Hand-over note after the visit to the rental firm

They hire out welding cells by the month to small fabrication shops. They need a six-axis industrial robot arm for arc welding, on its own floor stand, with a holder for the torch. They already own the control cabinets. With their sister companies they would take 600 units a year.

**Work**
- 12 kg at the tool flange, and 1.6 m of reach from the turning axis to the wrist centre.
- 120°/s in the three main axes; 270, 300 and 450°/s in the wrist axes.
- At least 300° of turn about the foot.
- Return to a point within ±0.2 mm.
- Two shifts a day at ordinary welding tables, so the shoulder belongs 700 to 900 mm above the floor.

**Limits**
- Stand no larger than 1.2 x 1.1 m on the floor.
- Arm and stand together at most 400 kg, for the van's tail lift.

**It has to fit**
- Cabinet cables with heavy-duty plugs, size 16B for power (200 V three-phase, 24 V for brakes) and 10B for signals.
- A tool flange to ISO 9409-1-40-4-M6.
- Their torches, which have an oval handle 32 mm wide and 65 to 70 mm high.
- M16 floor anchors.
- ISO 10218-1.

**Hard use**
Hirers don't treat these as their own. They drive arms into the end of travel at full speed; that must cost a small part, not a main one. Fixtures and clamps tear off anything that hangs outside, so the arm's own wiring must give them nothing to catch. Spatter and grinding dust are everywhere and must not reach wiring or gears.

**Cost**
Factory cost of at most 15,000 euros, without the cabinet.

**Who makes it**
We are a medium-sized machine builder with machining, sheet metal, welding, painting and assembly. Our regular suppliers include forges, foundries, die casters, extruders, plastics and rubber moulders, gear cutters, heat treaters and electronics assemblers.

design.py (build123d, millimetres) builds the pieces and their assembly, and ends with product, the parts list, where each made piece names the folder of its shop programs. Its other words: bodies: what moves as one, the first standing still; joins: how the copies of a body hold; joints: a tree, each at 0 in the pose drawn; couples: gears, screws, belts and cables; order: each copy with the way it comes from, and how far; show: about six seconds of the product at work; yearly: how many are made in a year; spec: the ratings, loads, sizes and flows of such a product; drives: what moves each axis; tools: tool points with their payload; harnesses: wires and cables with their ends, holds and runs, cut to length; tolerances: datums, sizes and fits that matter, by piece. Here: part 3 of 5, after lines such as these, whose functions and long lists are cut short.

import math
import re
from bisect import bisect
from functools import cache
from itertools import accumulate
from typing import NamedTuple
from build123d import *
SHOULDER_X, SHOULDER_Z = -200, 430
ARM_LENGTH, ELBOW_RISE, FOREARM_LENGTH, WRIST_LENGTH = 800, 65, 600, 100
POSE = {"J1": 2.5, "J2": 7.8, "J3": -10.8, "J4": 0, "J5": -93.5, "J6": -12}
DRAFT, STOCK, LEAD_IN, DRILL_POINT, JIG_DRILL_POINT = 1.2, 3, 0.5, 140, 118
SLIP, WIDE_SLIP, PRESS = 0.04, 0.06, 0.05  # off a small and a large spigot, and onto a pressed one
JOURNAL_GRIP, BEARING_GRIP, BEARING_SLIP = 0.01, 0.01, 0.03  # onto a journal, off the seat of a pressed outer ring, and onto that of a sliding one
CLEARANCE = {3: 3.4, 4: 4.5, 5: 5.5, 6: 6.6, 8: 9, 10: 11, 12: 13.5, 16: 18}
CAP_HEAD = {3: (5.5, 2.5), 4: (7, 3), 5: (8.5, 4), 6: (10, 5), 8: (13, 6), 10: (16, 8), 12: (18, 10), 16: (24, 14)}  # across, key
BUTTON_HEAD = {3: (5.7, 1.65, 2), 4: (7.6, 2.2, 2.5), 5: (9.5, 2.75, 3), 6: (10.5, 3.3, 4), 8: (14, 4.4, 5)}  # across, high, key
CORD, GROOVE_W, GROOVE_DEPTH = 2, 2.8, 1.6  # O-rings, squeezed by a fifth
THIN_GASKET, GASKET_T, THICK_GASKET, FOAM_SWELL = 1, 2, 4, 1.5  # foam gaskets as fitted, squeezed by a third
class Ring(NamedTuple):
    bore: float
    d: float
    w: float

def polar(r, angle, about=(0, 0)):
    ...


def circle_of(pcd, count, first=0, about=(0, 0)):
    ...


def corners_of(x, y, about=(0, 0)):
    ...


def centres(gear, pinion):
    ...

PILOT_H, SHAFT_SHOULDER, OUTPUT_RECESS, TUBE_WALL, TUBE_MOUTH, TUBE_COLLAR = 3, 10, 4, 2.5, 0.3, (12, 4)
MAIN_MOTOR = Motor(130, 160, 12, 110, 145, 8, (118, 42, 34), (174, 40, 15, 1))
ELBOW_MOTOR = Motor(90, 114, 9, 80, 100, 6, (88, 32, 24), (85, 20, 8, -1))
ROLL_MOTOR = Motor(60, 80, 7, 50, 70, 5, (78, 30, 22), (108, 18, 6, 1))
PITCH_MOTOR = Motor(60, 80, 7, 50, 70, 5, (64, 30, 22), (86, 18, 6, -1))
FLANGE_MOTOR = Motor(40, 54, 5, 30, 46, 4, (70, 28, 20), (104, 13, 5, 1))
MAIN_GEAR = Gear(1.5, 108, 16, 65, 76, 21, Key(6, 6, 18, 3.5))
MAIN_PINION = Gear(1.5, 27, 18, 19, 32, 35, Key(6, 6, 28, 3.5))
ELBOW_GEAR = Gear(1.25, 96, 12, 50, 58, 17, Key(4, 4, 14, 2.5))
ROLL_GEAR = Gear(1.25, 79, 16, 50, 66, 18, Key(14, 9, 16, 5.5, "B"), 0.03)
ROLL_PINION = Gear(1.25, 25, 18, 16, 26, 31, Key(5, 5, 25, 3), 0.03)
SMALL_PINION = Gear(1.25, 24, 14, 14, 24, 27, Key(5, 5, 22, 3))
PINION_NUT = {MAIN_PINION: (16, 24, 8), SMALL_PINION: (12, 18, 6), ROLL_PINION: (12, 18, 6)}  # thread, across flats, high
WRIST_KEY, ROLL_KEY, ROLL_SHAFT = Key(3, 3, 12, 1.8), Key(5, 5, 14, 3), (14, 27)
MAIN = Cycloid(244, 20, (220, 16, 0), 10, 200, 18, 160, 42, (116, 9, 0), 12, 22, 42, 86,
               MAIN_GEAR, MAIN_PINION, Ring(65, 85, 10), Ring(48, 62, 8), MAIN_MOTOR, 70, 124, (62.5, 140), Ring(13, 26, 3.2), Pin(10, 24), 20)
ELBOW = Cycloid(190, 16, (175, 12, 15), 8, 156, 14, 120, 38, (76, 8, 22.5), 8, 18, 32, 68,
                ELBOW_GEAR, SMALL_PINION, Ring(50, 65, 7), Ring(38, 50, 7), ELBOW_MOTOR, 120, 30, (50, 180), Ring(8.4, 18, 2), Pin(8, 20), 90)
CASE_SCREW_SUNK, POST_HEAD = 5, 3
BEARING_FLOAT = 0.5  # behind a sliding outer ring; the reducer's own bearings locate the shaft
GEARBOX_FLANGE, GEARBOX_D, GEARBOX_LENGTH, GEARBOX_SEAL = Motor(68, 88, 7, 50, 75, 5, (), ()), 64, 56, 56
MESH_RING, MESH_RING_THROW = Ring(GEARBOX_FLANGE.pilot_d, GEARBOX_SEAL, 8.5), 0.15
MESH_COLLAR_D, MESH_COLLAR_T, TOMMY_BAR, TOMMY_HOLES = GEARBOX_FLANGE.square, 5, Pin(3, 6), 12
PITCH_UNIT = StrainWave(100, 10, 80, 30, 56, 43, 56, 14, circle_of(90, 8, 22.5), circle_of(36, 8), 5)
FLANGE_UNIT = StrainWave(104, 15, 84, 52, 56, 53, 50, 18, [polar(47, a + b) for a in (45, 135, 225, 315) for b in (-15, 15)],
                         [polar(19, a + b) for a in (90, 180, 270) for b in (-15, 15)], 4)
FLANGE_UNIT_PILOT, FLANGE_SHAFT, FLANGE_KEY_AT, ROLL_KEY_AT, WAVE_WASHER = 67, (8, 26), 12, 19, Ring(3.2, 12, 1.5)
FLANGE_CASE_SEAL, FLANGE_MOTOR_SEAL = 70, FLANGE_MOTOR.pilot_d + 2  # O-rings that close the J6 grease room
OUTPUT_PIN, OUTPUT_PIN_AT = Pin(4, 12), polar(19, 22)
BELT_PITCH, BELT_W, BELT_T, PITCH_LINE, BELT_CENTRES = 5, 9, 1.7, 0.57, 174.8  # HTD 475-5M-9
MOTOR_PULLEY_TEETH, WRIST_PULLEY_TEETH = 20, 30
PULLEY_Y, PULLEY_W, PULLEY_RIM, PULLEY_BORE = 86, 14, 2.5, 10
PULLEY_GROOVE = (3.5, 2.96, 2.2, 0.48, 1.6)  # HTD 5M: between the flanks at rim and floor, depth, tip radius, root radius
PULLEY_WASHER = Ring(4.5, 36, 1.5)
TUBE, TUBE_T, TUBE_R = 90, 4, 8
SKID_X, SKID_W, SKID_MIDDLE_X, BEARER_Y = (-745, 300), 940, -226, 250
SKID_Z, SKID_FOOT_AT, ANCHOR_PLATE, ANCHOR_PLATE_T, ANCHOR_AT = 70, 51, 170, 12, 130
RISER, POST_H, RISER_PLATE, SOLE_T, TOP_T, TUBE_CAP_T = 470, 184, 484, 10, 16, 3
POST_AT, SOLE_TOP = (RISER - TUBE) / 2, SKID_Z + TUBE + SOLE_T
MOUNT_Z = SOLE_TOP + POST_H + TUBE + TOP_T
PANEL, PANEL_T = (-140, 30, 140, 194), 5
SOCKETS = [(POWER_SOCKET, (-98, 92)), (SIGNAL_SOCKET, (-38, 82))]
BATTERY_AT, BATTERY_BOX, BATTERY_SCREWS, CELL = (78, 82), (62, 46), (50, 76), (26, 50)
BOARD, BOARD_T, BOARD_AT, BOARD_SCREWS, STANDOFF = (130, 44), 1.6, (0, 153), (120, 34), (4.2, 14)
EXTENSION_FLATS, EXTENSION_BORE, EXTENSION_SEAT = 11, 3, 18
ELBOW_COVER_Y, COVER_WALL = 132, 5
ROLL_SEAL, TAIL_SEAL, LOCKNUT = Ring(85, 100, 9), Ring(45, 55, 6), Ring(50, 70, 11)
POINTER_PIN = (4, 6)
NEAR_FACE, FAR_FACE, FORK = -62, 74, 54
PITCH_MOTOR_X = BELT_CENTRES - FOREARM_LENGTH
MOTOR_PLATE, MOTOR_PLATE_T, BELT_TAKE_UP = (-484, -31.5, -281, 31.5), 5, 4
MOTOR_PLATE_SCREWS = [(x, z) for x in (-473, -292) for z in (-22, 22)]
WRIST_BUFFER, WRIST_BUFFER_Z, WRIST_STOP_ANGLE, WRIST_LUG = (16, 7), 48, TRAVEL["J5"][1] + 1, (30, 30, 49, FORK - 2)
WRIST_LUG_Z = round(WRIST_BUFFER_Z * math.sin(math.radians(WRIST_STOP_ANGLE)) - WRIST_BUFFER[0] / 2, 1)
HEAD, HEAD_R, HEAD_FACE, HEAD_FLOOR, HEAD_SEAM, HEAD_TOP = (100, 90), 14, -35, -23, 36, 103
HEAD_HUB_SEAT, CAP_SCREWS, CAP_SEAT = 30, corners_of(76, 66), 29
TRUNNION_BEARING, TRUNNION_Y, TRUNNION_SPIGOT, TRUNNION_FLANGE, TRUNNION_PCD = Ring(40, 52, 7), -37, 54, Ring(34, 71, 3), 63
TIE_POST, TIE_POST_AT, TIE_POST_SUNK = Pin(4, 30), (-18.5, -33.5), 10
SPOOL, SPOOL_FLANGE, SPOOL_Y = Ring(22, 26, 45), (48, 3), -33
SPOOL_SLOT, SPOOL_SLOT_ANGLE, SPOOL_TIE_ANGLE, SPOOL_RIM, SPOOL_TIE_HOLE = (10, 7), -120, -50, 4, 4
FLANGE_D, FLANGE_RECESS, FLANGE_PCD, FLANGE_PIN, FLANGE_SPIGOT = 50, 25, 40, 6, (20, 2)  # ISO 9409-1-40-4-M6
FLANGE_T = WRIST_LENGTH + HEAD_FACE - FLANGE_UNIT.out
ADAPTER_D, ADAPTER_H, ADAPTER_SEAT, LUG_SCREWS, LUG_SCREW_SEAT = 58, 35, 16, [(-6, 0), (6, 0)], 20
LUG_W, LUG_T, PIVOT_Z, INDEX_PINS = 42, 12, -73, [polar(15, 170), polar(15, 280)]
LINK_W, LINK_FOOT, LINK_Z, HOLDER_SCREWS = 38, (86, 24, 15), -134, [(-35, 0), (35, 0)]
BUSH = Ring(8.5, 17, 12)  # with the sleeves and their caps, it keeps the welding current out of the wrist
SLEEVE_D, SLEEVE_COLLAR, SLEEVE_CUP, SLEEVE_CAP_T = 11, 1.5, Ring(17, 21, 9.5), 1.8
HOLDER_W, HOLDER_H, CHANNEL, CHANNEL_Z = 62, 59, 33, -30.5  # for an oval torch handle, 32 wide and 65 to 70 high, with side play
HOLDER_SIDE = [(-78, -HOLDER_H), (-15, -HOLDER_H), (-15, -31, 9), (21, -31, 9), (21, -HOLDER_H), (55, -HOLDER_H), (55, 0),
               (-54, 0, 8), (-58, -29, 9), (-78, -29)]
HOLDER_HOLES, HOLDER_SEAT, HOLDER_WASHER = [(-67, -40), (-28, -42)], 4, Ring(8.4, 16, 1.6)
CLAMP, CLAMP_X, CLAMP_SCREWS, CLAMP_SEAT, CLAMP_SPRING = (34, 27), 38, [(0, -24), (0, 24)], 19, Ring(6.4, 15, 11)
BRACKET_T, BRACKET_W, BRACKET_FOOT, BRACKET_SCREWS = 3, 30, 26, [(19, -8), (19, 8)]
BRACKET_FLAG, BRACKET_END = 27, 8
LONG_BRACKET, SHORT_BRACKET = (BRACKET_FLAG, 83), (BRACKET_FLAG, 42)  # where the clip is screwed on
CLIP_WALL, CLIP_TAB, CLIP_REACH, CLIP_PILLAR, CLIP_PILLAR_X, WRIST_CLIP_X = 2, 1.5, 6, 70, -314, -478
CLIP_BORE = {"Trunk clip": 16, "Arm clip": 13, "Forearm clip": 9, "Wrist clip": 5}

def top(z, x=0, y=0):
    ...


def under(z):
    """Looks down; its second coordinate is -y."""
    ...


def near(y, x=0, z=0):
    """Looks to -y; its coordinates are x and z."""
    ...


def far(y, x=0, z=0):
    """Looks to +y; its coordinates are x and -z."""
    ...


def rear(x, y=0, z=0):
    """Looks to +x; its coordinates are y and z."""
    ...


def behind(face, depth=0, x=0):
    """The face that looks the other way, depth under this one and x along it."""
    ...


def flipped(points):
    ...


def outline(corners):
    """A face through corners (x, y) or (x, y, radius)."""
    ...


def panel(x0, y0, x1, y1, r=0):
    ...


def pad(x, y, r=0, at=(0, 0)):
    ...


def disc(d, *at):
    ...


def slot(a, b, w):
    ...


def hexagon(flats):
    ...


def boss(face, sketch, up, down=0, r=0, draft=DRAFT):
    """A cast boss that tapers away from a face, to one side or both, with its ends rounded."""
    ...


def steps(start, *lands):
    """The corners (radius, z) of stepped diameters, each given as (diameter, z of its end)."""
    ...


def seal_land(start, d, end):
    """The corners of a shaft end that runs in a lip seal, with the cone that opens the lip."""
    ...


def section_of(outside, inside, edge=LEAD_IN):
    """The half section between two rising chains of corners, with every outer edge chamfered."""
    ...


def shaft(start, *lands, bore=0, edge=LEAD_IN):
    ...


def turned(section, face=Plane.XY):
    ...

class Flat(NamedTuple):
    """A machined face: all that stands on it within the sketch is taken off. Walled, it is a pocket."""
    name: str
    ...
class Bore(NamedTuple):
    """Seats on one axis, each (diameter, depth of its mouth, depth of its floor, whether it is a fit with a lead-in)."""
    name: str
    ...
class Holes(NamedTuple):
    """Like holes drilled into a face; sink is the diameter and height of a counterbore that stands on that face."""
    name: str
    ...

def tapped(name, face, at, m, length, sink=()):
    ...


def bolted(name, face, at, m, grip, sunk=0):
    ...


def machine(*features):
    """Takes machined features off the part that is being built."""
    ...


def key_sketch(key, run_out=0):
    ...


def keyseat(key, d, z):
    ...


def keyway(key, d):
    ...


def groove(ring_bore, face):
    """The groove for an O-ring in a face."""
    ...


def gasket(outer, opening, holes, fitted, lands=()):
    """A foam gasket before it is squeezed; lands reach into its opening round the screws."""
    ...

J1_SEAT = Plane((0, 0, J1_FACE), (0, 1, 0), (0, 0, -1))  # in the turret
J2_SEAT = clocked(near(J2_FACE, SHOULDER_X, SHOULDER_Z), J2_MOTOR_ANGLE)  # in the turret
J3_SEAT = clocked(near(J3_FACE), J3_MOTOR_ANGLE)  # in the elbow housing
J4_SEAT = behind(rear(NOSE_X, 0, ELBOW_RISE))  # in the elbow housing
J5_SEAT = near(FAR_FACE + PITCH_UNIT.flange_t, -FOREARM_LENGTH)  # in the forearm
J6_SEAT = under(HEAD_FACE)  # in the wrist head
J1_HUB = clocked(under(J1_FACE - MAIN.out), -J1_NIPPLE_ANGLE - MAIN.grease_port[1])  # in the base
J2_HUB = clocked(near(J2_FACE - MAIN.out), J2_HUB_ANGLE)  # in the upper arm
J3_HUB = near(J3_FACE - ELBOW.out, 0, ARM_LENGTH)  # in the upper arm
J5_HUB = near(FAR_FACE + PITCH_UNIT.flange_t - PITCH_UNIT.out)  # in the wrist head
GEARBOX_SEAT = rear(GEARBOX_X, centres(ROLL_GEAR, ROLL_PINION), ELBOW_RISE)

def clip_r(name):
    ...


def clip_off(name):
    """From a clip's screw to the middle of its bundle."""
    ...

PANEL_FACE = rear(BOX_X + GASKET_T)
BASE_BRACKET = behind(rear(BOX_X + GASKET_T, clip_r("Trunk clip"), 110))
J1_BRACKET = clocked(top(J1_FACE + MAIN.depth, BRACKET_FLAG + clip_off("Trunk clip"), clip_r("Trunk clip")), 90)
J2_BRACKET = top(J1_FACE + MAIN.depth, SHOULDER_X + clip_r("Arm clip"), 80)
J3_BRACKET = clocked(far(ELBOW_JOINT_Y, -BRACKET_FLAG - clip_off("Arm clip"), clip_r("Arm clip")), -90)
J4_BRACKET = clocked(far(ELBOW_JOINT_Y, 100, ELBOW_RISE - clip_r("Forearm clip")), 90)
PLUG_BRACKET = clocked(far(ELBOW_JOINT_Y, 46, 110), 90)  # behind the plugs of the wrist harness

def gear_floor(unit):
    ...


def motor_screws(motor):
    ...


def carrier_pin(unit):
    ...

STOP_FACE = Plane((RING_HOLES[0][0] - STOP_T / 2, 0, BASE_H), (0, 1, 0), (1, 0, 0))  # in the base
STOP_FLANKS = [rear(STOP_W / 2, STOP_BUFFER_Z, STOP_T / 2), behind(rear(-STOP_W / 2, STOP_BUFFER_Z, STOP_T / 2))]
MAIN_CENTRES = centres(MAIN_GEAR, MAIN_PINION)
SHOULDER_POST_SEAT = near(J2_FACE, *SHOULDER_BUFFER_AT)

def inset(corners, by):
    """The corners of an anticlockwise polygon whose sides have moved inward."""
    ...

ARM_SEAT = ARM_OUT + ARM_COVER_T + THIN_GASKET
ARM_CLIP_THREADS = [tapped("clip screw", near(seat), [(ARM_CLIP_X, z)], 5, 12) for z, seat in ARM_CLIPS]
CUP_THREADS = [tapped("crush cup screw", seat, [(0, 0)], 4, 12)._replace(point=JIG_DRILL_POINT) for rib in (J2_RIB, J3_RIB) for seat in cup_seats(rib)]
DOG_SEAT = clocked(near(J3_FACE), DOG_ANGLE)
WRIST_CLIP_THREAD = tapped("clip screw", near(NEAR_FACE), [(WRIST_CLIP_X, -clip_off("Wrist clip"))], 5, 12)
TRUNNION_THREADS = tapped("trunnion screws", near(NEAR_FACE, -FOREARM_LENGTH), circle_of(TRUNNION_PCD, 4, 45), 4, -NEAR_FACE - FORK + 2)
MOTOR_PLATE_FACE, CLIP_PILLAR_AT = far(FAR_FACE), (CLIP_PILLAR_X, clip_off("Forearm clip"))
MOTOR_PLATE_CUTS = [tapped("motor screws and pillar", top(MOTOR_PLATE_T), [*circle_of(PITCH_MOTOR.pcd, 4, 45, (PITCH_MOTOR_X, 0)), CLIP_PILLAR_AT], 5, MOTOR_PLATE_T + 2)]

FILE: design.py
def make_motor_plate():
    """Slotted, to tension the J5 belt."""
    with BuildPart() as part:
        with BuildSketch():
            add(panel(*MOTOR_PLATE, 6))
            add(disc(PITCH_MOTOR.pilot_d + 0.4, (PITCH_MOTOR_X, 0)), mode=Mode.SUBTRACT)
            with Locations(*MOTOR_PLATE_SCREWS):
                SlotCenterToCenter(BELT_TAKE_UP, CLEARANCE[5], mode=Mode.SUBTRACT)
        extrude(amount=MOTOR_PLATE_T)
        machine(*MOTOR_PLATE_CUTS)
    return part.part


POINTER_SECTION = section_of([*steps(-POINTER_PIN[1], (POINTER_PIN[0] - SLIP, 0), (9, 7)), (0.5, 18)], steps(-POINTER_PIN[1], (0, 18)))


def make_zero_pointer():
    with BuildPart() as part:
        add(turned(POINTER_SECTION))
    return part.part


# ================================================================ wrist

HEAD_POCKET = [(-22, -37, 11), (22, -37, 11), (39, -18, 11), (39, 15, 11), (25, 29, 11), (-25, 29, 11), (-39, 15, 11), (-39, -18, 11)]
HEAD_WELL = [(-15, -32, 11), (26, -32, 11), *HEAD_POCKET[2:-1], (-39, -11, 11)]  # it leaves metal for the tie post and the spool


@cache
def wrist_head_skin():
    parting = top(HEAD_FACE - STOCK)
    with BuildPart() as part:
        add(boss(parting, disc(FLANGE_UNIT.flange_d), HEAD_FLOOR - HEAD_FACE - 6 + STOCK, r=2))
        add(boss(parting, pad(2 * HEAD[0], HEAD[1] - 2), HEAD_SEAM), mode=Mode.INTERSECT)
        add(boss(parting, pad(*HEAD, HEAD_R), HEAD_SEAM - HEAD_FACE + 2 * STOCK))
        add(boss(parting, panel(*WRIST_LUG[:3], WRIST_LUG[3] + STOCK, 3), WRIST_LUG_Z - HEAD_FACE + 2 * STOCK))  # J5 stop lug
    return part.part


@cache
def wrist_head_room():
    return boss(top(HEAD_SEAM + STOCK + 1), outline(HEAD_WELL), 0, HEAD_SEAM + 1 - HEAD_FLOOR, r=3)


HEAD_HUB_HOLES = bolted("J5 output screws", near(HEAD_HUB_SEAT), PITCH_UNIT.out_screws, PITCH_UNIT.out_m, HEAD[1] / 2 - HEAD_HUB_SEAT)
WRIST_STOP_FACES = [Flat("J5 stop face", far(HEAD[1] / 2), pad(HEAD[0] + 4, 20, 0, (0, side * (WRIST_LUG_Z + 10))), 11) for side in (-1, 1)]
SPOOL_SEAT = Bore("spool seat", near(TRUNNION_Y + BEARING_FLOAT), [(SPOOL_FLANGE[0], 0, SPOOL_Y - TRUNNION_Y - BEARING_FLOAT, True)])
WRIST_HEAD_CUTS = [
    Flat("J6 face", J6_SEAT, pad(200, 200)),
    Flat("cap face", top(HEAD_SEAM), pad(200, 200)),
    Flat("top of the stop lug", far(WRIST_LUG[3]), pad(200, 200)),  # it passes the raw cheek
    Bore("J6 reducer seat", J6_SEAT, [(FLANGE_UNIT_PILOT, 0, PILOT_H + 0.5, True), (FLANGE_MOTOR.pilot_d, PILOT_H + 0.5, HEAD_FLOOR - HEAD_FACE + STOCK + 1, True)]),
    tapped("J6 reducer screws", J6_SEAT, FLANGE_UNIT.case_screws, 4, 12),
    Flat("motor seat", top(HEAD_FLOOR), pad(48, 48, 9), walled=True),
    tapped("motor screws", under(HEAD_FACE + PILOT_H + 0.5), motor_screws(FLANGE_MOTOR), FLANGE_MOTOR.screw, 14),
    Bore("J5 output seat", far(HEAD[1] / 2), [(PITCH_UNIT.hub_d, 0, HEAD[1] / 2 - J5_HUB.origin.Y, False)]),
    Bore("trunnion bearing seat", near(-HEAD[1] / 2), [(TRUNNION_BEARING.d + BEARING_SLIP, 0, HEAD[1] / 2 + TRUNNION_Y + BEARING_FLOAT, True)]),
    Holes("tie post", top(HEAD_SEAM), [TIE_POST_AT], TIE_POST.d, TIE_POST_SUNK + 1, reamed=True),
    Holes("seat of the screw heads", near(HEAD_HUB_SEAT), [(0, 0)], 6, 14, sink=(45.5, HEAD_HUB_SEAT - TRUNNION_Y)),
    tapped("cap screws", top(HEAD_SEAM), CAP_SCREWS, 4, 12),
]


def make_wrist_head():
    with BuildPart() as part:
        add(wrist_head_skin())
        add(wrist_head_room(), mode=Mode.SUBTRACT)
        machine(*WRIST_HEAD_CUTS, *WRIST_STOP_FACES, HEAD_HUB_HOLES, SPOOL_SEAT)
    return part.part


CAP_RIM, CAP_DEPTH = top(HEAD_SEAM - STOCK), HEAD_TOP - HEAD_SEAM + STOCK


@cache
def wrist_cap_skin():
    return boss(CAP_RIM, pad(HEAD[0] - 3, HEAD[1] - 3, HEAD_R), CAP_DEPTH, r=12)


@cache
def wrist_cap_room():
    return boss(CAP_RIM.offset(-1), outline(inset(HEAD_POCKET, -1)), CAP_DEPTH + 1 - COVER_WALL, r=8)


CAP_HOLES = bolted("screw holes", top(HEAD_SEAM + CAP_SEAT), CAP_SCREWS, 4, CAP_SEAT, HEAD_TOP - HEAD_SEAM - CAP_SEAT + 1)
WRIST_CAP_CUTS = [Flat("joint face", under(HEAD_SEAM), pad(200, 200)), CAP_HOLES]


def make_wrist_cap():
    with BuildPart() as part:
        add(wrist_cap_skin())
        add(wrist_cap_room(), mode=Mode.SUBTRACT)
        machine(*WRIST_CAP_CUTS)
    return part.part


def make_wrist_cap_gasket():
    return gasket(pad(HEAD[0] - 3, HEAD[1] - 3, HEAD_R), outline(inset(HEAD_POCKET, -1)), disc(CLEARANCE[4], *CAP_SCREWS), THIN_GASKET)


TRUNNION_TIP, TRUNNION_R = NEAR_FACE - TRUNNION_Y, TRUNNION_FLANGE.bore / 2
TRUNNION_SECTION = section_of(
    steps(TRUNNION_TIP, (TRUNNION_BEARING.bore + JOURNAL_GRIP, TRUNNION_TIP + TRUNNION_BEARING.w), (TRUNNION_BEARING.bore + 3, NEAR_FACE + FORK),
          (TRUNNION_SPIGOT - SLIP, 0), TRUNNION_FLANGE[1:]),
    [(TRUNNION_R + 1.5, TRUNNION_TIP), (TRUNNION_R, TRUNNION_TIP + 3), (TRUNNION_R, -11), (TRUNNION_R + 3, -3), (TRUNNION_R + 9, TRUNNION_FLANGE.w)])
TRUNNION_CUTS = [bolted("screw holes", top(TRUNNION_FLANGE.w), TRUNNION_THREADS.at, 4, TRUNNION_FLANGE.w),
                 tapped("jacking threads", top(TRUNNION_FLANGE.w), circle_of(TRUNNION_PCD, 2, 90), 4, TRUNNION_FLANGE.w + 2)]


def make_trunnion():
    """Bolted to the near cheek, and hollow for the cable spool; its bearing slides into the wrist head."""
    with BuildPart() as part:
        add(turned(TRUNNION_SECTION))
        machine(*TRUNNION_CUTS)
    return part.part


SPOOL_SECTION = section_of(steps(0, (SPOOL_FLANGE[0] + PRESS, SPOOL_FLANGE[1]), SPOOL[1:]),
                           [(SPOOL.bore / 2 + 2, 0), (SPOOL.bore / 2, 2.5), (SPOOL.bore / 2, SPOOL.w)])
SPOOL_TIE = Holes("tie hole", Plane((*polar(SPOOL.d / 2, SPOOL_TIE_ANGLE), SPOOL.w - SPOOL_RIM - SPOOL_TIE_HOLE / 2), (0, 0, 1), (*polar(1, SPOOL_TIE_ANGLE), 0)),
                  [(0, 0)], SPOOL_TIE_HOLE, 4)


def make_cable_spool():
    """It turns with the wrist head. The J6 leads wind on it like a clock spring, are tied to its rim, and lie still in its slot and bore."""
    with BuildPart() as part:
        add(turned(SPOOL_SECTION))
        extrude(top(SPOOL.w) * slot((0, 0), polar(SPOOL.d, SPOOL_SLOT_ANGLE), SPOOL_SLOT[0]), -SPOOL_SLOT[1], mode=Mode.SUBTRACT)
        machine(SPOOL_TIE)
    return part.part


FLANGE_SECTION = section_of(steps(0, (FLANGE_D, FLANGE_T), (FLANGE_SPIGOT[0] - SLIP, FLANGE_T + FLANGE_SPIGOT[1])),
                            steps(0, (FLANGE_RECESS, PILOT_H + 1), (14, FLANGE_T + FLANGE_SPIGOT[1])))
FLANGE_HOLES = bolted("J6 output screws", under(5), FLANGE_UNIT.out_screws, FLANGE_UNIT.out_m, FLANGE_T - 5, 6)
OUTPUT_PIN_HOLE = Holes("J6 output pin", under(0), [OUTPUT_PIN_AT], OUTPUT_PIN.d, FLANGE_T + 2, reamed=True)
TOOL_PIN_HOLE = Holes("pin hole", under(0), [(FLANGE_PCD / 2, 0)], FLANGE_PIN, FLANGE_T + 2, reamed=True)
FLANGE_CUTS = [FLANGE_HOLES, tapped("tool screws", under(0), circle_of(FLANGE_PCD, 4, 45), 6, FLANGE_T + 2), TOOL_PIN_HOLE, OUTPUT_PIN_HOLE]


def make_tool_flange():
    with BuildPart() as part:
        add(turned(FLANGE_SECTION))
        machine(*FLANGE_CUTS)
    return part.part


# ================================================================ gears, pulleys, tubes and brackets

GEAR_EDGE = 0.3


def gear_section(gear, bore_stock=0, face_stock=0):
    end = gear.length + face_stock
    return section_of(steps(-face_stock, (gear.module * (gear.teeth + 2), gear.w), (gear.hub_d, end)), steps(-face_stock, (gear.bore - bore_stock, end)),
                      GEAR_EDGE + 2 * face_stock)


def gear_teeth(gear):
    """Involute teeth, the first on +x."""
    pitch, angle = gear.module * gear.teeth / 2, math.radians(20)
    base, root, tip = pitch * math.cos(angle), pitch - 1.25 * gear.module, pitch + gear.module
    foot = max(base, root)

    def flank(r, tooth, side):
        roll = math.acos(min(base / r, 1))
        half = (math.pi * gear.module / 2 - gear.backlash) / (2 * pitch) + math.tan(angle) - angle - math.tan(roll) + roll
        return polar(r, tooth * 360 / gear.teeth + side * math.degrees(half))

    edges = []
    for k in range(gear.teeth):
        for side in (-1, 1):
            edges.append(Edge.make_three_point_arc(*(flank(r, k, side) for r in (foot, (foot + tip) / 2, tip))))
            if foot > root:
                edges.append(Edge.make_line(flank(root, k, side), flank(foot, k, side)))
        edges.append(Edge.make_three_point_arc(flank(tip, k, -1), flank(tip, k, 0), flank(tip, k, 1)))
        edges.append(Edge.make_line(flank(root, k, 1), flank(root, k + 1, -1)))
    return Face(Wire(edges))


def spur_gear(gear):
    with BuildPart() as part:
        extrude(gear_teeth(gear), gear.w, dir=(0, 0, 1))
        extrude(disc(gear.bore + 2), gear.w, mode=Mode.SUBTRACT)
        add(turned(shaft(0, (gear.hub_d, gear.length), bore=gear.bore, edge=GEAR_EDGE)))
        extrude(keyway(gear.key, gear.bore), gear.length, mode=Mode.SUBTRACT)
    return part.part


def make_main_centre_gear():
    return spur_gear(MAIN_GEAR)


def make_elbow_centre_gear():
    return spur_gear(ELBOW_GEAR)


def make_roll_gear():
    return spur_gear(ROLL_GEAR)


def make_roll_pinion():
    return spur_gear(ROLL_PINION)


def make_main_pinion():
    return spur_gear(MAIN_PINION)


def make_small_pinion():
    return spur_gear(SMALL_PINION)


def pulley_d(teeth):
    return round(teeth * BELT_PITCH / math.pi - 2 * PITCH_LINE, 2)


def pulley_section(teeth):
    return shaft(0, (math.ceil(pulley_d(teeth)) + 5, PULLEY_RIM), (pulley_d(teeth), PULLEY_W), bore=PULLEY_BORE)


def pulley_teeth(teeth):
    """The toothed outline: each groove opens outward and has rounded tips."""
    mouth, floor, depth, tip_r, root_r = PULLEY_GROOVE
    r = pulley_d(teeth) / 2
    flank = [(math.sqrt(r ** 2 - (mouth / 2) ** 2), -mouth / 2, tip_r), (r - depth, -floor / 2, root_r)]
    return outline([(*polar(math.hypot(x, y), math.degrees(math.atan2(y, x)) + k * 360 / teeth), radius)
                    for k in range(teeth) for x, y, radius in (*flank, *flipped(flank)[::-1])])


def pulley(teeth):
    with BuildPart() as part:
        add(turned(pulley_section(teeth)))
        extrude(top(PULLEY_RIM) * (disc(pulley_d(teeth) + 1) - pulley_teeth(teeth)), PULLEY_W, mode=Mode.SUBTRACT)
        extrude(keyway(WRIST_KEY, PULLEY_BORE), PULLEY_W, mode=Mode.SUBTRACT)
    return part.part


def make_motor_pulley():
    return pulley(MOTOR_PULLEY_TEETH)


def make_wrist_pulley():
    return pulley(WRIST_PULLEY_TEETH)


def ring(size, edge=0):
    with BuildPart() as part:
        add(turned(shaft(0, (size.d, size.w), bore=size.bore, edge=edge)))
    return part.part


def make_pulley_washer():
    return ring(PULLEY_WASHER)


def cable_tube_section(unit):
    d, tip = unit.seal.bore, -unit.depth - 2
    bore = d - 2 * TUBE_WALL
    outside = seal_land(tip, d, -2) + steps(2, (d + PRESS, unit.out - TUBE_COLLAR[1]), (d + TUBE_COLLAR[0], unit.out))
    return section_of(outside, [(bore / 2 + TUBE_MOUTH, tip), *steps(tip + TUBE_MOUTH, (bore, unit.out))], 1)


def make_main_cable_tube():
    with BuildPart() as part:
        add(turned(cable_tube_section(MAIN)))
    return part.part


def make_elbow_cable_tube():
    with BuildPart() as part:
        add(turned(cable_tube_section(ELBOW)))
    return part.part


def bracket_upright(hole, start):
    """The corners of the upright above a height, with the flag that carries the clip."""
    (y, z), half = hole, BRACKET_W / 2
    flag = [(half, z - BRACKET_END, 2), (y + 6, z - BRACKET_END, 3), (y + 6, z + BRACKET_END, 3)]
    return [(half, start), *flag, (-half, z + BRACKET_END, 3), (-half, start)]


def clip_thread(hole):
    return tapped("clip screw", behind(rear(0)), flipped([hole]), 5, BRACKET_T + 2)


def bracket(hole):
    with BuildPart() as part:
        with BuildSketch(near(0)):
            add(outline([(0, 0, 2 * BRACKET_T), (BRACKET_FOOT, 0), (BRACKET_FOOT, BRACKET_T), (BRACKET_T, BRACKET_T, BRACKET_T),
                         (BRACKET_T, 3 * BRACKET_T), (0, 3 * BRACKET_T)]))
        extrude(amount=BRACKET_W / 2, both=True)
        extrude(rear(0) * outline(bracket_upright(hole, 3 * BRACKET_T)), BRACKET_T)
        extrude(disc(CLEARANCE[5], *BRACKET_SCREWS), BRACKET_T, mode=Mode.SUBTRACT)
        machine(clip_thread(hole))
    return part.part


def make_long_bracket():
    return bracket(LONG_BRACKET)


def make_short_bracket():
    return bracket(SHORT_BRACKET)


# ================================================================ torch holder

LUG_TOP = PILOT_H - ADAPTER_H
ADAPTER_SECTION = shaft(-ADAPTER_H, (ADAPTER_D, 0), (FLANGE_RECESS - SLIP, PILOT_H))
ADAPTER_HOLES = bolted("flange screws", under(-ADAPTER_SEAT), circle_of(FLANGE_PCD, 4, 45), 6, ADAPTER_SEAT, ADAPTER_H - ADAPTER_SEAT + 1)
LUG_HOLES = bolted("lug screws", top(-LUG_SCREW_SEAT), LUG_SCREWS, 5, -LUG_TOP - LUG_SCREW_SEAT, LUG_SCREW_SEAT + PILOT_H + 1)
ADAPTER_PIN_HOLE = Holes("pin hole", top(0), TOOL_PIN_HOLE.at, FLANGE_PIN, 8, reamed=True)
ADAPTER_CUTS = [ADAPTER_HOLES, LUG_HOLES, ADAPTER_PIN_HOLE,
                Flat("slot for the lug", under(LUG_TOP), pad(ADAPTER_D + 14, LUG_T + 0.1, 5), PILOT_H + 0.5, True)]


def make_tool_adapter():
    with BuildPart() as part:
        add(turned(ADAPTER_SECTION))
        machine(*ADAPTER_CUTS)
    return part.part


LUG_SIDE = [(-LUG_W / 2, PIVOT_Z - LUG_W / 2, LUG_W / 2), (LUG_W / 2, PIVOT_Z - LUG_W / 2, LUG_W / 2), (LUG_W / 2, LUG_TOP), (-LUG_W / 2, LUG_TOP)]
PIVOT_HOLE = bolted("pivot screw", near(0, 0, PIVOT_Z), [(0, 0)], 8, LUG_T / 2, LUG_T / 2 + 1)
LUG_INDEX, LINK_INDEX = (Holes("index holes", near(y, 0, PIVOT_Z), INDEX_PINS, 4, LUG_T + 2, reamed=True) for y in (-LUG_T / 2, LUG_T / 2))
LUG_CUTS = [PIVOT_HOLE, LUG_INDEX, tapped("adapter screws", top(LUG_TOP), LUG_SCREWS, 5, 16)]


def make_bracket_lug():
    with BuildPart() as part:
        extrude(near(LUG_T / 2) * outline(LUG_SIDE), LUG_T)
        machine(*LUG_CUTS)
    return part.part


LINK_SHOULDER, LINK_FOOT_R = LINK_Z + LINK_FOOT[2], 5
LINK_SIDE = [(-LINK_FOOT[0] / 2, LINK_Z), (LINK_FOOT[0] / 2, LINK_Z), (LINK_FOOT[0] / 2, LINK_SHOULDER), (LINK_W / 2, LINK_SHOULDER, 5.5),
             (LINK_W / 2, PIVOT_Z + LINK_W / 2, LINK_W / 2), (-LINK_W / 2, PIVOT_Z + LINK_W / 2, LINK_W / 2),
             (-LINK_W / 2, LINK_SHOULDER, 5.5), (-LINK_FOOT[0] / 2, LINK_SHOULDER)]
LINK_CUTS = [Flat("near cheek", near(LUG_T / 2), panel(-80, LINK_SHOULDER, 80, 0), 7),
             Flat("far cheek", far(1.5 * LUG_T), panel(-80, 0, 80, -LINK_SHOULDER), 7),
             tapped("pivot screw", near(LUG_T / 2, 0, PIVOT_Z), [(0, 0)], 8, LUG_T + 3), LINK_INDEX,
             tapped("holder screws", under(LINK_Z), [(x, -LUG_T) for x, _ in HOLDER_SCREWS], 8, LINK_FOOT[2] + 3)]


def make_bracket_link():
    with BuildPart() as part:
        extrude(near(LUG_T) * outline(LINK_SIDE), LINK_FOOT[1] / 2, both=True)
        extrude(top(LINK_Z, 0, LUG_T) * pad(*LINK_FOOT[:2], LINK_FOOT_R), -LINK_Z, mode=Mode.INTERSECT)
        machine(*LINK_CUTS)
    return part.part


HOLDER_R = 12
HOLDER_SCREW_HOLES = Holes("link screws", under(-HOLDER_SEAT), HOLDER_SCREWS, SLEEVE_D + 0.5, HOLDER_SEAT + 1, sink=(SLEEVE_CUP.d + 1, 16))
HOLDER_CUTS = [HOLDER_SCREW_HOLES, Holes("cross holes", near(-HOLDER_W / 2), HOLDER_HOLES, 9, HOLDER_W + 1),
               tapped("clamp screws", under(-HOLDER_H), [(CLAMP_X, y) for _, y in CLAMP_SCREWS], 6, 20)]


def make_torch_holder():
    with BuildPart() as part:
        extrude(near(0) * outline(HOLDER_SIDE), HOLDER_W / 2, both=True)
        extrude(rear(0) * panel(-HOLDER_W / 2, -2 * HOLDER_H, HOLDER_W / 2, 0, HOLDER_R), 100, both=True, mode=Mode.INTERSECT)
        extrude(rear(0) * slot((0, -2 * HOLDER_H), (0, CHANNEL_Z), CHANNEL), 100, both=True, mode=Mode.SUBTRACT)
        machine(*HOLDER_CUTS)
    return part.part


CLAMP_END = [(-HOLDER_W / 2, -CLAMP[1]), (HOLDER_W / 2, -CLAMP[1]), (HOLDER_W / 2, 0), (14, 0), (0, -18, 8), (-14, 0), (-HOLDER_W / 2, 0)]
CLAMP_HOLES = Holes("clamp screws", under(-CLAMP_SEAT), CLAMP_SCREWS, CLEARANCE[6], CLAMP_SEAT + 1, sink=(10.5, CLAMP[1] - CLAMP_SEAT + 1))


def make_clamp_cap():
    with BuildPart() as part:
        extrude(rear(0) * outline(CLAMP_END), CLAMP[0] / 2, both=True)
        machine(CLAMP_HOLES)
    return part.part


def make_insulating_bush():
    return ring(BUSH, LEAD_IN)


SLEEVE_SECTION = section_of(steps(0.5 - HOLDER_SEAT, (SLEEVE_D, 0), SLEEVE_CUP[1:]),
                            steps(0.5 - HOLDER_SEAT, (BUSH.bore, SLEEVE_COLLAR), SLEEVE_CUP[::2]), 0.3)


def make_insulating_sleeve():
    """Its cup shrouds the washer and the screw's head, and takes a cap."""
    with BuildPart() as part:
        add(turned(SLEEVE_SECTION))
    return part.part


# ================================================================ bought parts

# Cap screws are class 12.9. All screws go in with threadlocker, plugs and nipples with thread sealant, and carriers with flange sealant
SCREWS = {
    "Anchor bolt": "ISO4762 M16x45", "Panel screw": "ISO4762 M5x14", "Socket screw": "ISO4762 M4x8", "Battery box screw": "ISO4762 M4x8",
    "Battery cap screw": "ISO4762 M4x12", "Board screw": "ISO4762 M3x6", "Earth screw": "ISO4762 M5x6", "Bracket screw": "ISO4762 M5x10",
    "Panel bracket screw": "ISO4762 M5x8", "Clip screw": "ISO4762 M5x10", "Main case screw": "ISO4762 M10x30", "Main carrier screw": "ISO4762 M12x45",
    "Main motor screw": "ISO4762 M8x25", "Vent plug": "ISO4762 M8x12", "Shoulder buffer screw": "ISO4762 M12x90", "Hood screw": "ISO7380 M5x12",
    "Arm cover screw": "ISO7380 M6x12", "Elbow case screw": "ISO4762 M8x25", "Elbow carrier screw": "ISO4762 M8x35",
    "Elbow motor screw": "ISO4762 M6x20", "Cartridge screw": "ISO4762 M6x20", "Gearbox screw": "ISO4762 M5x20", "Roll motor screw": "ISO4762 M5x14",
    "Elbow cover screw": "ISO4762 M5x20", "Feeder screw": "ISO4762 M6x10", "Limit dog bolt": "ISO4762 M12x16", "Spindle screw": "ISO4762 M6x20",
    "Pitch case screw": "ISO4762 M4x20", "Pitch output screw": "ISO4762 M5x20", "Pitch motor screw": "ISO4762 M5x12",
    "Motor plate screw": "ISO4762 M5x12", "Pulley screw": "ISO7380 M4x10", "Belt cover screw": "ISO4762 M5x30", "Cable cover screw": "ISO4762 M5x16",
    "Flange case screw": "ISO4762 M4x25", "Flange motor screw": "ISO4762 M4x12", "Wrist cap screw": "ISO4762 M4x40",
    "Tool flange screw": "ISO4762 M4x14", "Adapter screw": "ISO4762 M6x25", "Lug screw": "ISO4762 M5x25", "Pivot screw": "ISO4762 M8x18",
    "Holder screw": "ISO7380 M8x35", "Clamp screw": "ISO4762 M6x45", "Stop block screw": "ISO4762 M8x25", "Stop dog screw": "ISO4762 M8x25",
    "Arm cup screw": "ISO7380 M4x12", "Arm earth screw": "ISO4762 M5x8", "Earth bolt": "ISO4762 M8x12", "Crush cup screw": "ISO7380 M4x6",
    "Forearm bolt": "ISO4762 M6x50", "Trunnion screw": "ISO7380 M4x10", "Wave generator screw": "ISO7380 M3x8",
}
MAIN_TAP, WAVE_TAP, SHAFT_TAP, SHORT_TAP, STUD = 23, 11, 10, 7.5, 7  # lengths of the threads in and on bought parts
PULLEY_SHAFT = PULLEY_W - 0.5
MOTOR_PULLEY_AT, WRIST_PULLEY_AT = PULLEY_Y - FAR_FACE, PULLEY_Y - J5_SEAT.origin.Y
WAVE_HUB = (PILOT_H + 1, FLANGE_SHAFT[1] + 0.3)  # along the J6 motor's shaft


@cache
def screw(name):
    standard, m, length = re.fullmatch(r"(\w+) M(\d+)x(\d+)", SCREWS[name]).groups()
    m, length = int(m), int(length)
    shank = [(0, -length), (m / 2 - 0.5, -length), (m / 2, 0.5 - length), (m / 2, 0)]
    if standard == "ISO4762":
        (across, key), high = CAP_HEAD[m], m
        head = [(across / 2, 0), (across / 2, 0.9 * m), (across / 2 - 0.09 * m, m)]
    else:
        across, high, key = BUTTON_HEAD[m]
        head = [(across / 2, 0), (across / 2, 0.15 * high), (0.42 * across, 0.7 * high, 0.6 * m), (0.62 * key, high)]
    with BuildPart() as part:
        add(turned([*shank, *head, (0, high)]))
        extrude(top(high) * hexagon(key), -0.55 * high, mode=Mode.SUBTRACT)
    return part.part


def thin_nut(m, flats, high):
    with BuildPart() as part:
        extrude(hexagon(flats), high)
        extrude(disc(m), high, mode=Mode.SUBTRACT)
    return part.part


def clip_pillar():
    with BuildPart() as part:
        extrude(hexagon(10), CLIP_PILLAR)
        add(turned(shaft(-STUD, (5, 1))))
        blind(top(CLIP_PILLAR), [(0, 0)], 5, WAVE_TAP)
    return part.part


def dowel(d, length):
    return turned(shaft(0, (d, length)))


def parallel_key(key):
    return boss(Plane.XY, key_sketch(key), key.h, draft=0)


def o_ring(bore):
    with BuildPart() as part:
        Torus((bore + CORD) / 2, CORD / 2)
    return part.part

def lip_seal(size):
    inner, outer = size.bore / 2, size.d / 2
    return turned([(inner + 0.6, 0), (outer, 0), (outer, size.w), (outer - 1.5, size.w), (outer - 1.5, 1.5), (inner + 2, 1.5),
                   (inner + 2, size.w - 1), (inner, size.w - 1), (inner, size.w - 2.5)])


def bearing_rings(size):
    third, a, b = (size.d - size.bore) / 3, size.w / 4, 3 * size.w / 4
    race = size.d - 0.7 * third
    outer = section_of(steps(0, (size.d, size.w)), steps(0, (size.d - third, a - 0.02), (race + SLIP, b + 0.02), (size.d - third, size.w)), 0)
    return turned(outer), turned(shaft(0, (size.bore + third, a), (race, b), (size.bore + third, size.w), bore=size.bore, edge=0))


def locknut():
    with BuildPart() as part:
        add(ring(LOCKNUT, 1))
        with PolarLocations(LOCKNUT.d / 2, 4):
            Box(5, 6, 3 * LOCKNUT.w, mode=Mode.SUBTRACT)
    return part.part


def blind(face, at, d, depth):
    """Plain holes in a bought unit."""
    extrude(face * disc(d, *at), -depth, mode=Mode.SUBTRACT)


def o_ring_bores(unit):
    """Under the case, on the carrier and under the motor."""
    return unit.spigot_d - 14, unit.out_d - 10, unit.motor.pilot_d + 2


def cycloid_case(unit):
    with BuildPart() as part:
        add(turned(shaft(0.1 - unit.spigot, (unit.spigot_d - WIDE_SLIP, 0), (unit.flange_d, unit.flange_t), bore=unit.spigot_d - 24, edge=1)))
        add(groove(o_ring_bores(unit)[0], under(0.1 - unit.spigot)), mode=Mode.SUBTRACT)
        pcd, count, first = unit.case_screws
        blind(top(unit.flange_t), circle_of(pcd, count, first), CLEARANCE[unit.case_m], unit.flange_t)
        blind(top(unit.flange_t), circle_of(pcd, count, first), CAP_HEAD[unit.case_m][0] + 0.6, CASE_SCREW_SUNK)
        blind(top(unit.flange_t), circle_of(pcd, 2, unit.jack_angle), unit.case_m - 2, unit.flange_t)
    return part.part


def cycloid_carrier(unit):
    tube = unit.seal.bore
    with BuildPart() as part:
        add(turned(section_of(
            steps(1 - unit.spigot, (unit.spigot_d - 24.1, unit.flange_t + 0.1), (unit.spigot_d, unit.out - OUTPUT_RECESS - 1), (unit.out_d - SLIP, unit.out)),
            steps(1 - unit.spigot, (unit.gear.bore + 16.1, 2), (tube, unit.out - TUBE_COLLAR[1]), (tube + TUBE_COLLAR[0] + 1, unit.out)))))
        add(groove(o_ring_bores(unit)[1], top(unit.out)), mode=Mode.SUBTRACT)
        blind(top(unit.out), circle_of(*unit.out_screws), unit.out_m, MAIN_TAP)
        blind(top(unit.out), [carrier_pin(unit)], unit.pin.d, unit.pin.length / 2)
        blind(top(unit.out), [polar(*unit.grease_port)], 6, unit.out + unit.spigot)
    return part.part


def cycloid_input(unit):
    with BuildPart() as part:
        add(turned(shaft(-gear_floor(unit) - unit.bearing.w, (unit.gear.bore + JOURNAL_GRIP, -unit.gear_at), (unit.gear.bore + 16, 1.9), bore=unit.seal.bore + 3)))
        machine(keyseat(unit.gear.key, unit.gear.bore, -unit.gear_at - unit.gear.length / 2))
    return part.part


def wave_case(unit):
    """The J6 unit has a pilot, an O-ring groove and an open back for its wave generator, and two flats that pass the fork."""
    lands, start, back = [(unit.flange_d, unit.flange_t), (unit.body_d - SLIP, unit.body)], 0, 16.1
    if unit is FLANGE_UNIT:
        lands, start, back = [(FLANGE_UNIT_PILOT - SLIP, 0), *lands], -PILOT_H, unit.wave_d + 2
    with BuildPart() as part:
        add(turned(section_of(steps(start, *lands), steps(start, (back, 2), (unit.wave_d + 8.1, unit.body - 3), (unit.hub_d + 0.1, unit.body)), 1)))
        if unit is FLANGE_UNIT:
            extrude(pad(2 * HEAD[0], HEAD[1]), unit.out, both=True, mode=Mode.INTERSECT)
            add(groove(FLANGE_CASE_SEAL, under(0)), mode=Mode.SUBTRACT)
        blind(top(unit.flange_t), unit.case_screws, CLEARANCE[4], unit.flange_t)
        blind(top(unit.body), circle_of(unit.body_d - 9, 12, 15), 5, 2.5)
    return part.part


def wave_output(unit):
    """The flexible cup with the inner ring of the crossed roller bearing."""
    with BuildPart() as part:
        add(turned(section_of(steps(3, (unit.wave_d + 8, unit.body - 3.1), (unit.hub_d - SLIP, unit.out)),
                              steps(3, (unit.wave_d + 0.1, unit.wave + 1), (0, unit.out)))))
        blind(top(unit.out), unit.out_screws, unit.out_m, WAVE_TAP)
        blind(top(unit.out), [(0, 0)], FLANGE_SPIGOT[0], FLANGE_SPIGOT[1] + 1)
        if unit is FLANGE_UNIT:
            blind(top(unit.out), [OUTPUT_PIN_AT], OUTPUT_PIN.d, OUTPUT_PIN.length / 2)
    return part.part


def pitch_wave_generator():
    end = -WRIST_PULLEY_AT - PULLEY_SHAFT
    with BuildPart() as part:
        add(turned(shaft(end, (PULLEY_BORE, -WRIST_PULLEY_AT), (16, 2.1), (PITCH_UNIT.wave_d, PITCH_UNIT.wave))))
        machine(keyseat(WRIST_KEY, PULLEY_BORE, end + PULLEY_SHAFT / 2))
        blind(under(end), [(0, 0)], 4, SHAFT_TAP)
    return part.part


def keyed_hub(section, key, bore, length):
    """An input element for a small motor's keyed shaft."""
    with BuildPart() as part:
        add(turned(section))
        extrude(keyway(key, bore), length, both=True, mode=Mode.SUBTRACT)
    return part.part


def flange_wave_generator():
    """An end screw clamps its hub to the shoulder of the motor's shaft."""
    start, end = (z + HEAD_FACE - HEAD_FLOOR for z in WAVE_HUB)
    section = section_of(steps(start, (16, 2.1), (FLANGE_UNIT.wave_d, FLANGE_UNIT.wave)), steps(start, (FLANGE_SHAFT[0], end), (WAVE_WASHER.d + 1, FLANGE_UNIT.wave)))
    return keyed_hub(section, WRIST_KEY, FLANGE_SHAFT[0], FLANGE_UNIT.wave)


def motor_flange(motor):
    with BuildPart() as part:
        with BuildSketch():
            Rectangle(motor.square, motor.square)
            Circle(motor.corner_d / 2, mode=Mode.INTERSECT)
            add(disc(CLEARANCE[motor.screw], *motor_screws(motor)), mode=Mode.SUBTRACT)
        extrude(amount=-motor.flange_t)
        add(turned(shaft(-1, (motor.pilot_d - SLIP, PILOT_H))))
    return part.part


def motor_section(motor):
    """Square, with its corners taken off to let a key reach the screws."""
    across = motor.pcd - CAP_HEAD[motor.screw][0] - 3
    with BuildSketch() as sketch:
        Rectangle(motor.square, motor.square)
        Rectangle(across, across, rotation=45, mode=Mode.INTERSECT)
    return sketch.sketch


def rotor_lands(motor, play=0):
    """From the tail: code disc, brake disc, rear journal, magnets and front journal."""
    stator, brake, encoder = accumulate(-length for length in motor.lengths)
    journal, s = 2 * math.ceil(motor.square / 14 + 3), motor.square
    lands = [(0.4 * s + 20 * play, encoder + 13 + play), (journal, brake + 8 - play), (0.6 * s + 20 * play, brake + 12 + play),
             (journal, stator + 14 - play), (0.5 * s + 20 * play, -18 + play), (journal, PILOT_H)]
    return encoder + 10 - play, [(d + play, z) for d, z in lands]


def motor_shell(motor, k):
    """The stator with its flange (0), the brake (1) or the encoder (2)."""
    ends = [0, *accumulate(motor.lengths)]
    start, lands = rotor_lands(motor, 0.05)
    with BuildPart() as part:
        extrude(top(-ends[k]) * motor_section(motor), -motor.lengths[k])
        if k == 0:
            add(motor_flange(motor))
            if motor in (MAIN_MOTOR, ELBOW_MOTOR, FLANGE_MOTOR):
                add(groove(motor.pilot_d + 2, top(0)), mode=Mode.SUBTRACT)
        if k == 2:
            chamfer(part.faces().sort_by(Axis.Z)[0].edges(), motor.square / 20)
        add(turned(shaft(start, *lands, edge=0)), mode=Mode.SUBTRACT)
    return part.part


def socket_mouths(motor):
    """The power and the encoder socket."""
    back, apart, off, way = motor.sockets
    return [Plane((motor.square / 2 + off, side * apart / 2, -back), (0, 1, 0), (0, 0, way)) for side in (-1, 1)]


def motor_sockets(motor):
    back, apart, off, way = motor.sockets
    openings = {MAIN_MOTOR: [disc(23) - disc(17), disc(12) - disc(8)], ELBOW_MOTOR: [pad(14, 10), pad(13, 7)]}.get(motor, [pad(10, 7), pad(10, 5.2)])
    depth = 12 if motor is MAIN_MOTOR else 9
    with BuildPart() as part:
        extrude(top(-back, motor.square / 2 + off) * pad(2 * off, apart + 2 * off + 3, 1), -way * (depth + 3))
        for mouth, opening in zip(socket_mouths(motor), openings):
            extrude(mouth * opening, -depth, mode=Mode.SUBTRACT)
    return part.part


def rotor(motor, shoulder, key, key_at, *end):
    start, lands = rotor_lands(motor)
    with BuildPart() as part:
        add(turned(shaft(start, *lands[:-1], (lands[-1][0], shoulder), *end)))
        machine(keyseat(key, end[0][0], key_at))
        if motor is PITCH_MOTOR:
            blind(top(end[0][1]), [(0, 0)], 4, SHAFT_TAP)
        if motor is FLANGE_MOTOR:
            blind(top(end[0][1]), [(0, 0)], 3, SHORT_TAP)
    return part.part


def pinion_shaft(pinion):
    """Shoulder, key, its place, seat and thread of a shaft that takes this pinion."""
    m, _, high = PINION_NUT[pinion]
    face = SHAFT_SHOULDER + pinion.length
    return SHAFT_SHOULDER, pinion.key, face - pinion.length / 2, (pinion.bore, face - 2), (m, face + high + 1)


def gearbox_case():
    """z = 0 is the housing's face; the flange bears on the collar of the mesh ring."""
    nose, flange = MESH_RING.w, top(-MESH_COLLAR_T)
    with BuildPart() as part:
        add(flange * motor_flange(GEARBOX_FLANGE))
        add(turned(shaft(-GEARBOX_LENGTH, (GEARBOX_D, -MESH_COLLAR_T - 1), (GEARBOX_FLANGE.pilot_d - SLIP, nose))))
        with BuildSketch(top(-GEARBOX_LENGTH)):
            Rectangle(58, 58, rotation=45)
            Circle(ROLL_MOTOR.corner_d / 2, mode=Mode.INTERSECT)
            add(disc(ROLL_MOTOR.screw, *circle_of(ROLL_MOTOR.pcd, 4)), mode=Mode.SUBTRACT)
        extrude(amount=9)
        add(turned(shaft(-GEARBOX_LENGTH, (ROLL_MOTOR.pilot_d, 4 - GEARBOX_LENGTH), (24.1, -28), (44.1, -6), (25.1, nose), edge=0)), mode=Mode.SUBTRACT)
        add(groove(GEARBOX_SEAL, flange), mode=Mode.SUBTRACT)
    return part.part


def gearbox_output():
    shoulder, key, key_at, *end = pinion_shaft(ROLL_PINION)
    with BuildPart() as part:
        add(turned(shaft(-27.9, (44, -6.1), (25, shoulder), *end)))
        machine(keyseat(key, ROLL_PINION.bore, key_at))
    return part.part


def gearbox_input():
    return keyed_hub(shaft(0, (24, 18), bore=ROLL_SHAFT[0]), ROLL_KEY, ROLL_SHAFT[0], 18)


def belt():
    small, large = pulley_d(MOTOR_PULLEY_TEETH) / 2, pulley_d(WRIST_PULLEY_TEETH) / 2
    leaves = math.degrees(math.acos((large - small) / BELT_CENTRES))
    with BuildPart() as part:
        with BuildSketch():
            for more, mode in ((BELT_T, Mode.ADD), (0, Mode.SUBTRACT)):
                with BuildLine():
                    wrist = CenterArc((0, 0), large + more, leaves, 360 - 2 * leaves)
                    motor = CenterArc((BELT_CENTRES, 0), small + more, -leaves, 2 * leaves)
                    Line(wrist @ 1, motor @ 0)
                    Line(motor @ 1, wrist @ 0)
                make_face(mode=mode)
        extrude(amount=BELT_W)
    return part.part


def buffer(d, high, m):
    return turned([(0, -STUD), (m / 2, -STUD), (m / 2, 0), (d / 2, 0), (d / 2, high, high / 7), (0, high)])


def sleeve_of(post):
    return Ring(post.d, post.sleeve_d, post.high - POST_HEAD)


def eyebolt():
    """DIN 580 M12."""
    with BuildPart() as part:
        add(turned([(0, -20), (6, -20), (6, 0), (15, 0), (15, 3), (9, 10), (0, 10)]))
        with Locations(rear(0, 0, 28)):
            Torus(21, 5.5)
    return part.part


def grease_nipple():
    """DIN 71412 A M8."""
    with BuildPart() as part:
        add(turned([(0, -5.5), (4, -5.5), (4, 3), (2.2, 5.5), (3.25, 7.5), (2, 10), (0, 10)]))
        extrude(hexagon(9), 3)
    return part.part


def grease_extension(length):
    """M8, male and female; its outer end is turned round for the gasket."""
    with BuildPart() as part:
        extrude(hexagon(EXTENSION_FLATS), length - 3)
        add(turned(shaft(-STUD, (8, 1), (EXTENSION_FLATS - SLIP, length))))
        blind(top(length), [(0, 0)], EXTENSION_BORE, length + STUD)
        blind(top(length), [(0, 0)], 8, SHORT_TAP)
    return part.part


def clip(name):
    r = clip_r(name)
    with BuildPart() as part:
        with BuildSketch(near(0)):
            add([panel(-5.5, 0, clip_off(name), CLIP_TAB), disc(2 * r, (clip_off(name), r))])
            add(disc(CLIP_BORE[name], (clip_off(name), r)), mode=Mode.SUBTRACT)
        extrude(amount=6, both=True)
        blind(top(CLIP_TAB), [(0, 0)], CLEARANCE[5], CLIP_TAB)
    return part.part


SOCKET_BACK = -16


def bulkhead_socket(socket):
    (w, length), apart = socket.cutout, socket.screws[1]
    with BuildPart() as part:
        extrude(pad(43, apart + 10, 5), 4)
        extrude(pad(43, apart - 10, 5), 28)
        extrude(top(16) * pad(w + 1, length + 1, 3), 12, mode=Mode.SUBTRACT)
        extrude(pad(w - 1, length - 1, 3), SOCKET_BACK)
        for side in (-1, 1):
            for end in (-1, 1):
                extrude(rear(side * 21.5) * slot((end * (length / 2 - 18), 11), (end * (length / 2 - 3), 27), 10), side * 2.5)  # locking levers
        blind(top(4), corners_of(*socket.screws), CLEARANCE[4], 4)
        blind(top(16), socket.pins, 2.5, 6)
    return part.part


CELL_FLOOR, BATTERY_TOP, CELLS_AT = -36, 14, corners_of(CELL[0] + 2, CELL[0] + 2)


def battery_box():
    with BuildPart() as part:
        extrude(top(BATTERY_TOP) * pad(BATTERY_BOX[0], BATTERY_BOX[0], 6), CELL_FLOOR - BATTERY_TOP - 3)
        extrude(pad(BATTERY_BOX[0] + 2, BATTERY_SCREWS[1] + 10, 5), 3)
        blind(top(BATTERY_TOP), CELLS_AT, CELL[0] + 0.8, CELL[1])
        blind(top(BATTERY_TOP), [(0, 0)], 4, SHAFT_TAP)
        blind(top(3), corners_of(*BATTERY_SCREWS), CLEARANCE[4], 3)
    return part.part


def battery_cap():
    with BuildPart() as part:
        add(boss(Plane.XY, pad(BATTERY_BOX[0], BATTERY_BOX[0], 6), 4, r=2))
        blind(top(4), [(0, 0)], CLEARANCE[4], 4)
    return part.part


# ================================================================ where the links stand

IN_BASE = Pos(0, 0, MOUNT_Z)
IN_TURRET = IN_BASE * Rot(0, 0, POSE["J1"])
IN_ARM = IN_TURRET * Pos(SHOULDER_X, 0, SHOULDER_Z) * Rot(0, POSE["J2"], 0)
IN_ELBOW = IN_ARM * Pos(0, 0, ARM_LENGTH) * Rot(0, POSE["J3"], 0)
IN_FOREARM = IN_ELBOW * Pos(0, 0, ELBOW_RISE) * Rot(POSE["J4"], 0, 0)
IN_WRIST = IN_FOREARM * Pos(-FOREARM_LENGTH, 0, 0) * Rot(0, POSE["J5"] + 90, 0)
IN_FLANGE = IN_WRIST * Pos(0, 0, -WRIST_LENGTH) * Rot(0, 0, POSE["J6"])
IN_HOLDER = IN_FLANGE * Pos(0, LUG_T, LINK_Z - BUSH.w)
IN_CLAMP = IN_HOLDER * Pos(CLAMP_X, 0, -HOLDER_H - CLAMP_SPRING.w)
ON_PANEL, ON_STOP, ON_DOG = IN_BASE * PANEL_FACE.location, IN_BASE * STOP_FACE.location, IN_ELBOW * DOG_SEAT.location
ON_BOARD = ON_PANEL * behind(top(PANEL_T - STANDOFF[1], *BOARD_AT)).location
ON_SOCKETS, ON_BATTERY = [ON_PANEL * Pos(*at, PANEL_T) for _, at in SOCKETS], ON_PANEL * Pos(*BATTERY_AT, PANEL_T)
ON_ARM_COVERS, ON_TRUNNION = IN_ARM * near(ARM_SEAT - THIN_GASKET).location, IN_FOREARM * TRUNNION_THREADS.face.location
ON_CABLE_COVER, ON_BELT_COVER, ON_CAP = IN_FOREARM * Pos(0, -THIN_GASKET, 0), IN_FOREARM * Pos(0, THIN_GASKET, 0), IN_WRIST * Pos(0, 0, THIN_GASKET)
ON_SHOULDER_POST, ON_RIB_ENDS = IN_TURRET * SHOULDER_POST_SEAT.location, [IN_ARM * hole.face.location for hole in CUP_THREADS]
ON_FLANKS, ON_PILLAR = [ON_STOP * flank.location for flank in STOP_FLANKS], IN_FOREARM * near(FAR_FACE, *flipped([CLIP_PILLAR_AT])[0]).location


def up(z):
    return Pos(0, 0, z)


def down(z):
    return under(z).location


def spots(frame, points, z=0):
    return [frame * Pos(x, y, z) for x, y in points]


def seats(frame, holes, lift=0):
    return [frame * place for place in holes.places(lift)]


def placed(piece, frames, shift=Location()):
    return [frame * shift * piece for frame in frames]


# The reducers' and motors' own frames; each motor is turned so that its sockets face the harness.
J1, J2, J3 = IN_TURRET * J1_SEAT.location, IN_TURRET * J2_SEAT.location, IN_ELBOW * J3_SEAT.location
J4, J5, J6 = IN_ELBOW * J4_SEAT.location, IN_FOREARM * J5_SEAT.location, IN_WRIST * J6_SEAT.location
HUB_1, HUB_2, HUB_3 = IN_BASE * J1_HUB.location, IN_ARM * J2_HUB.location, IN_ARM * J3_HUB.location
SHAFT_1, SHAFT_2 = (seat * Pos(MAIN_CENTRES, 0, -MAIN.depth) for seat in (J1, J2))
MOTOR_1, MOTOR_2 = SHAFT_1 * Rot(0, 0, 180), SHAFT_2 * Rot(0, 0, -90)
MOTOR_3 = J3 * Pos(centres(ELBOW_GEAR, SMALL_PINION), 0, -ELBOW.depth) * Rot(0, 0, 90)
GEARBOX = IN_ELBOW * behind(GEARBOX_SEAT).location
SHAFT_3 = MOTOR_3 * Rot(0, 0, 180 / SMALL_PINION.teeth)
MOTOR_4 = GEARBOX * up(-GEARBOX_LENGTH) * Rot(0, 0, 45)
MOTOR_5, MOTOR_6 = IN_FOREARM * far(FAR_FACE, PITCH_MOTOR_X).location, IN_WRIST * down(HEAD_FLOOR) * Rot(0, 0, 90)
PULLEYS = [IN_FOREARM * far(PULLEY_Y, x).location for x in (PITCH_MOTOR_X, -FOREARM_LENGTH)]
MAIN_JOINTS, MAIN_HUBS, MAIN_MOTORS, MAIN_SHAFTS = (J1, J2), (HUB_1, HUB_2), (MOTOR_1, MOTOR_2), (SHAFT_1, SHAFT_2)

# Four long brackets and two short ones.
BRACKETS = [IN_BASE * BASE_BRACKET.location, IN_TURRET * J2_BRACKET.location, IN_ELBOW * J3_BRACKET.location, IN_ELBOW * PLUG_BRACKET.location,
            IN_TURRET * J1_BRACKET.location, IN_ELBOW * J4_BRACKET.location]


def on_bracket(k, toward):
    return BRACKETS[k] * Plane((0, *(LONG_BRACKET if k < 4 else SHORT_BRACKET)), toward, (-1, 0, 0)).location


CLIPS = {
    "Trunk clip": [on_bracket(0, (0, 0, 1)), on_bracket(4, (0, 1, 0))],
    "Arm clip": [on_bracket(1, (0, 0, 1)), *(seats(IN_ARM, hole)[0] for hole in ARM_CLIP_THREADS), on_bracket(2, (0, 1, 0))],
    "Forearm clip": [ON_PILLAR * up(CLIP_PILLAR) * Rot(0, 0, 90), on_bracket(5, (0, 0, -1)), on_bracket(3, (0, 1, 0))],
    "Wrist clip": [seats(IN_FOREARM, WRIST_CLIP_THREAD)[0] * Rot(0, 0, 90)],
}


def tube_at(x, y, z, angle):
    """A level tube that starts here and runs at this angle to +x, with its vent below."""
    return Pos(x, y, z) * Rot(0, 0, angle) * Plane((0, 0, 0), (0, -1, 0), (1, 0, 0)).location


SKID_CROSS_X = (SKID_X[0] + TUBE / 2, SKID_MIDDLE_X, SKID_X[1] - TUBE / 2)
SKID_TUBE_Z = SKID_Z + TUBE / 2
# On the floor under the skid's corners, with x and y pointing inward.
SKID_CORNERS = [Pos(*at) * Rot(0, 0, 90 * k) for k, at in enumerate(corners_of(SKID_X[1] - SKID_X[0], SKID_W, (sum(SKID_X) / 2, 0)))]
SKID_RAILS = [tube_at(SKID_X[0] + TUBE_CAP_T, side * (SKID_W - TUBE) / 2, SKID_TUBE_Z, 0) for side in (-1, 1)]
RISER_BEAMS = [Rot(0, 0, turn) * tube_at(-POST_AT, TUBE_CAP_T - RISER / 2, SOLE_TOP + POST_H + TUBE / 2, 90) for turn in (0, 180)]
LOWER_RAILS = [Rot(0, 0, 90 * k) * tube_at(TUBE / 2 - POST_AT, -POST_AT, SOLE_TOP + TUBE / 2, 0) * Rot(0, 0, 90) for k in range(4)]
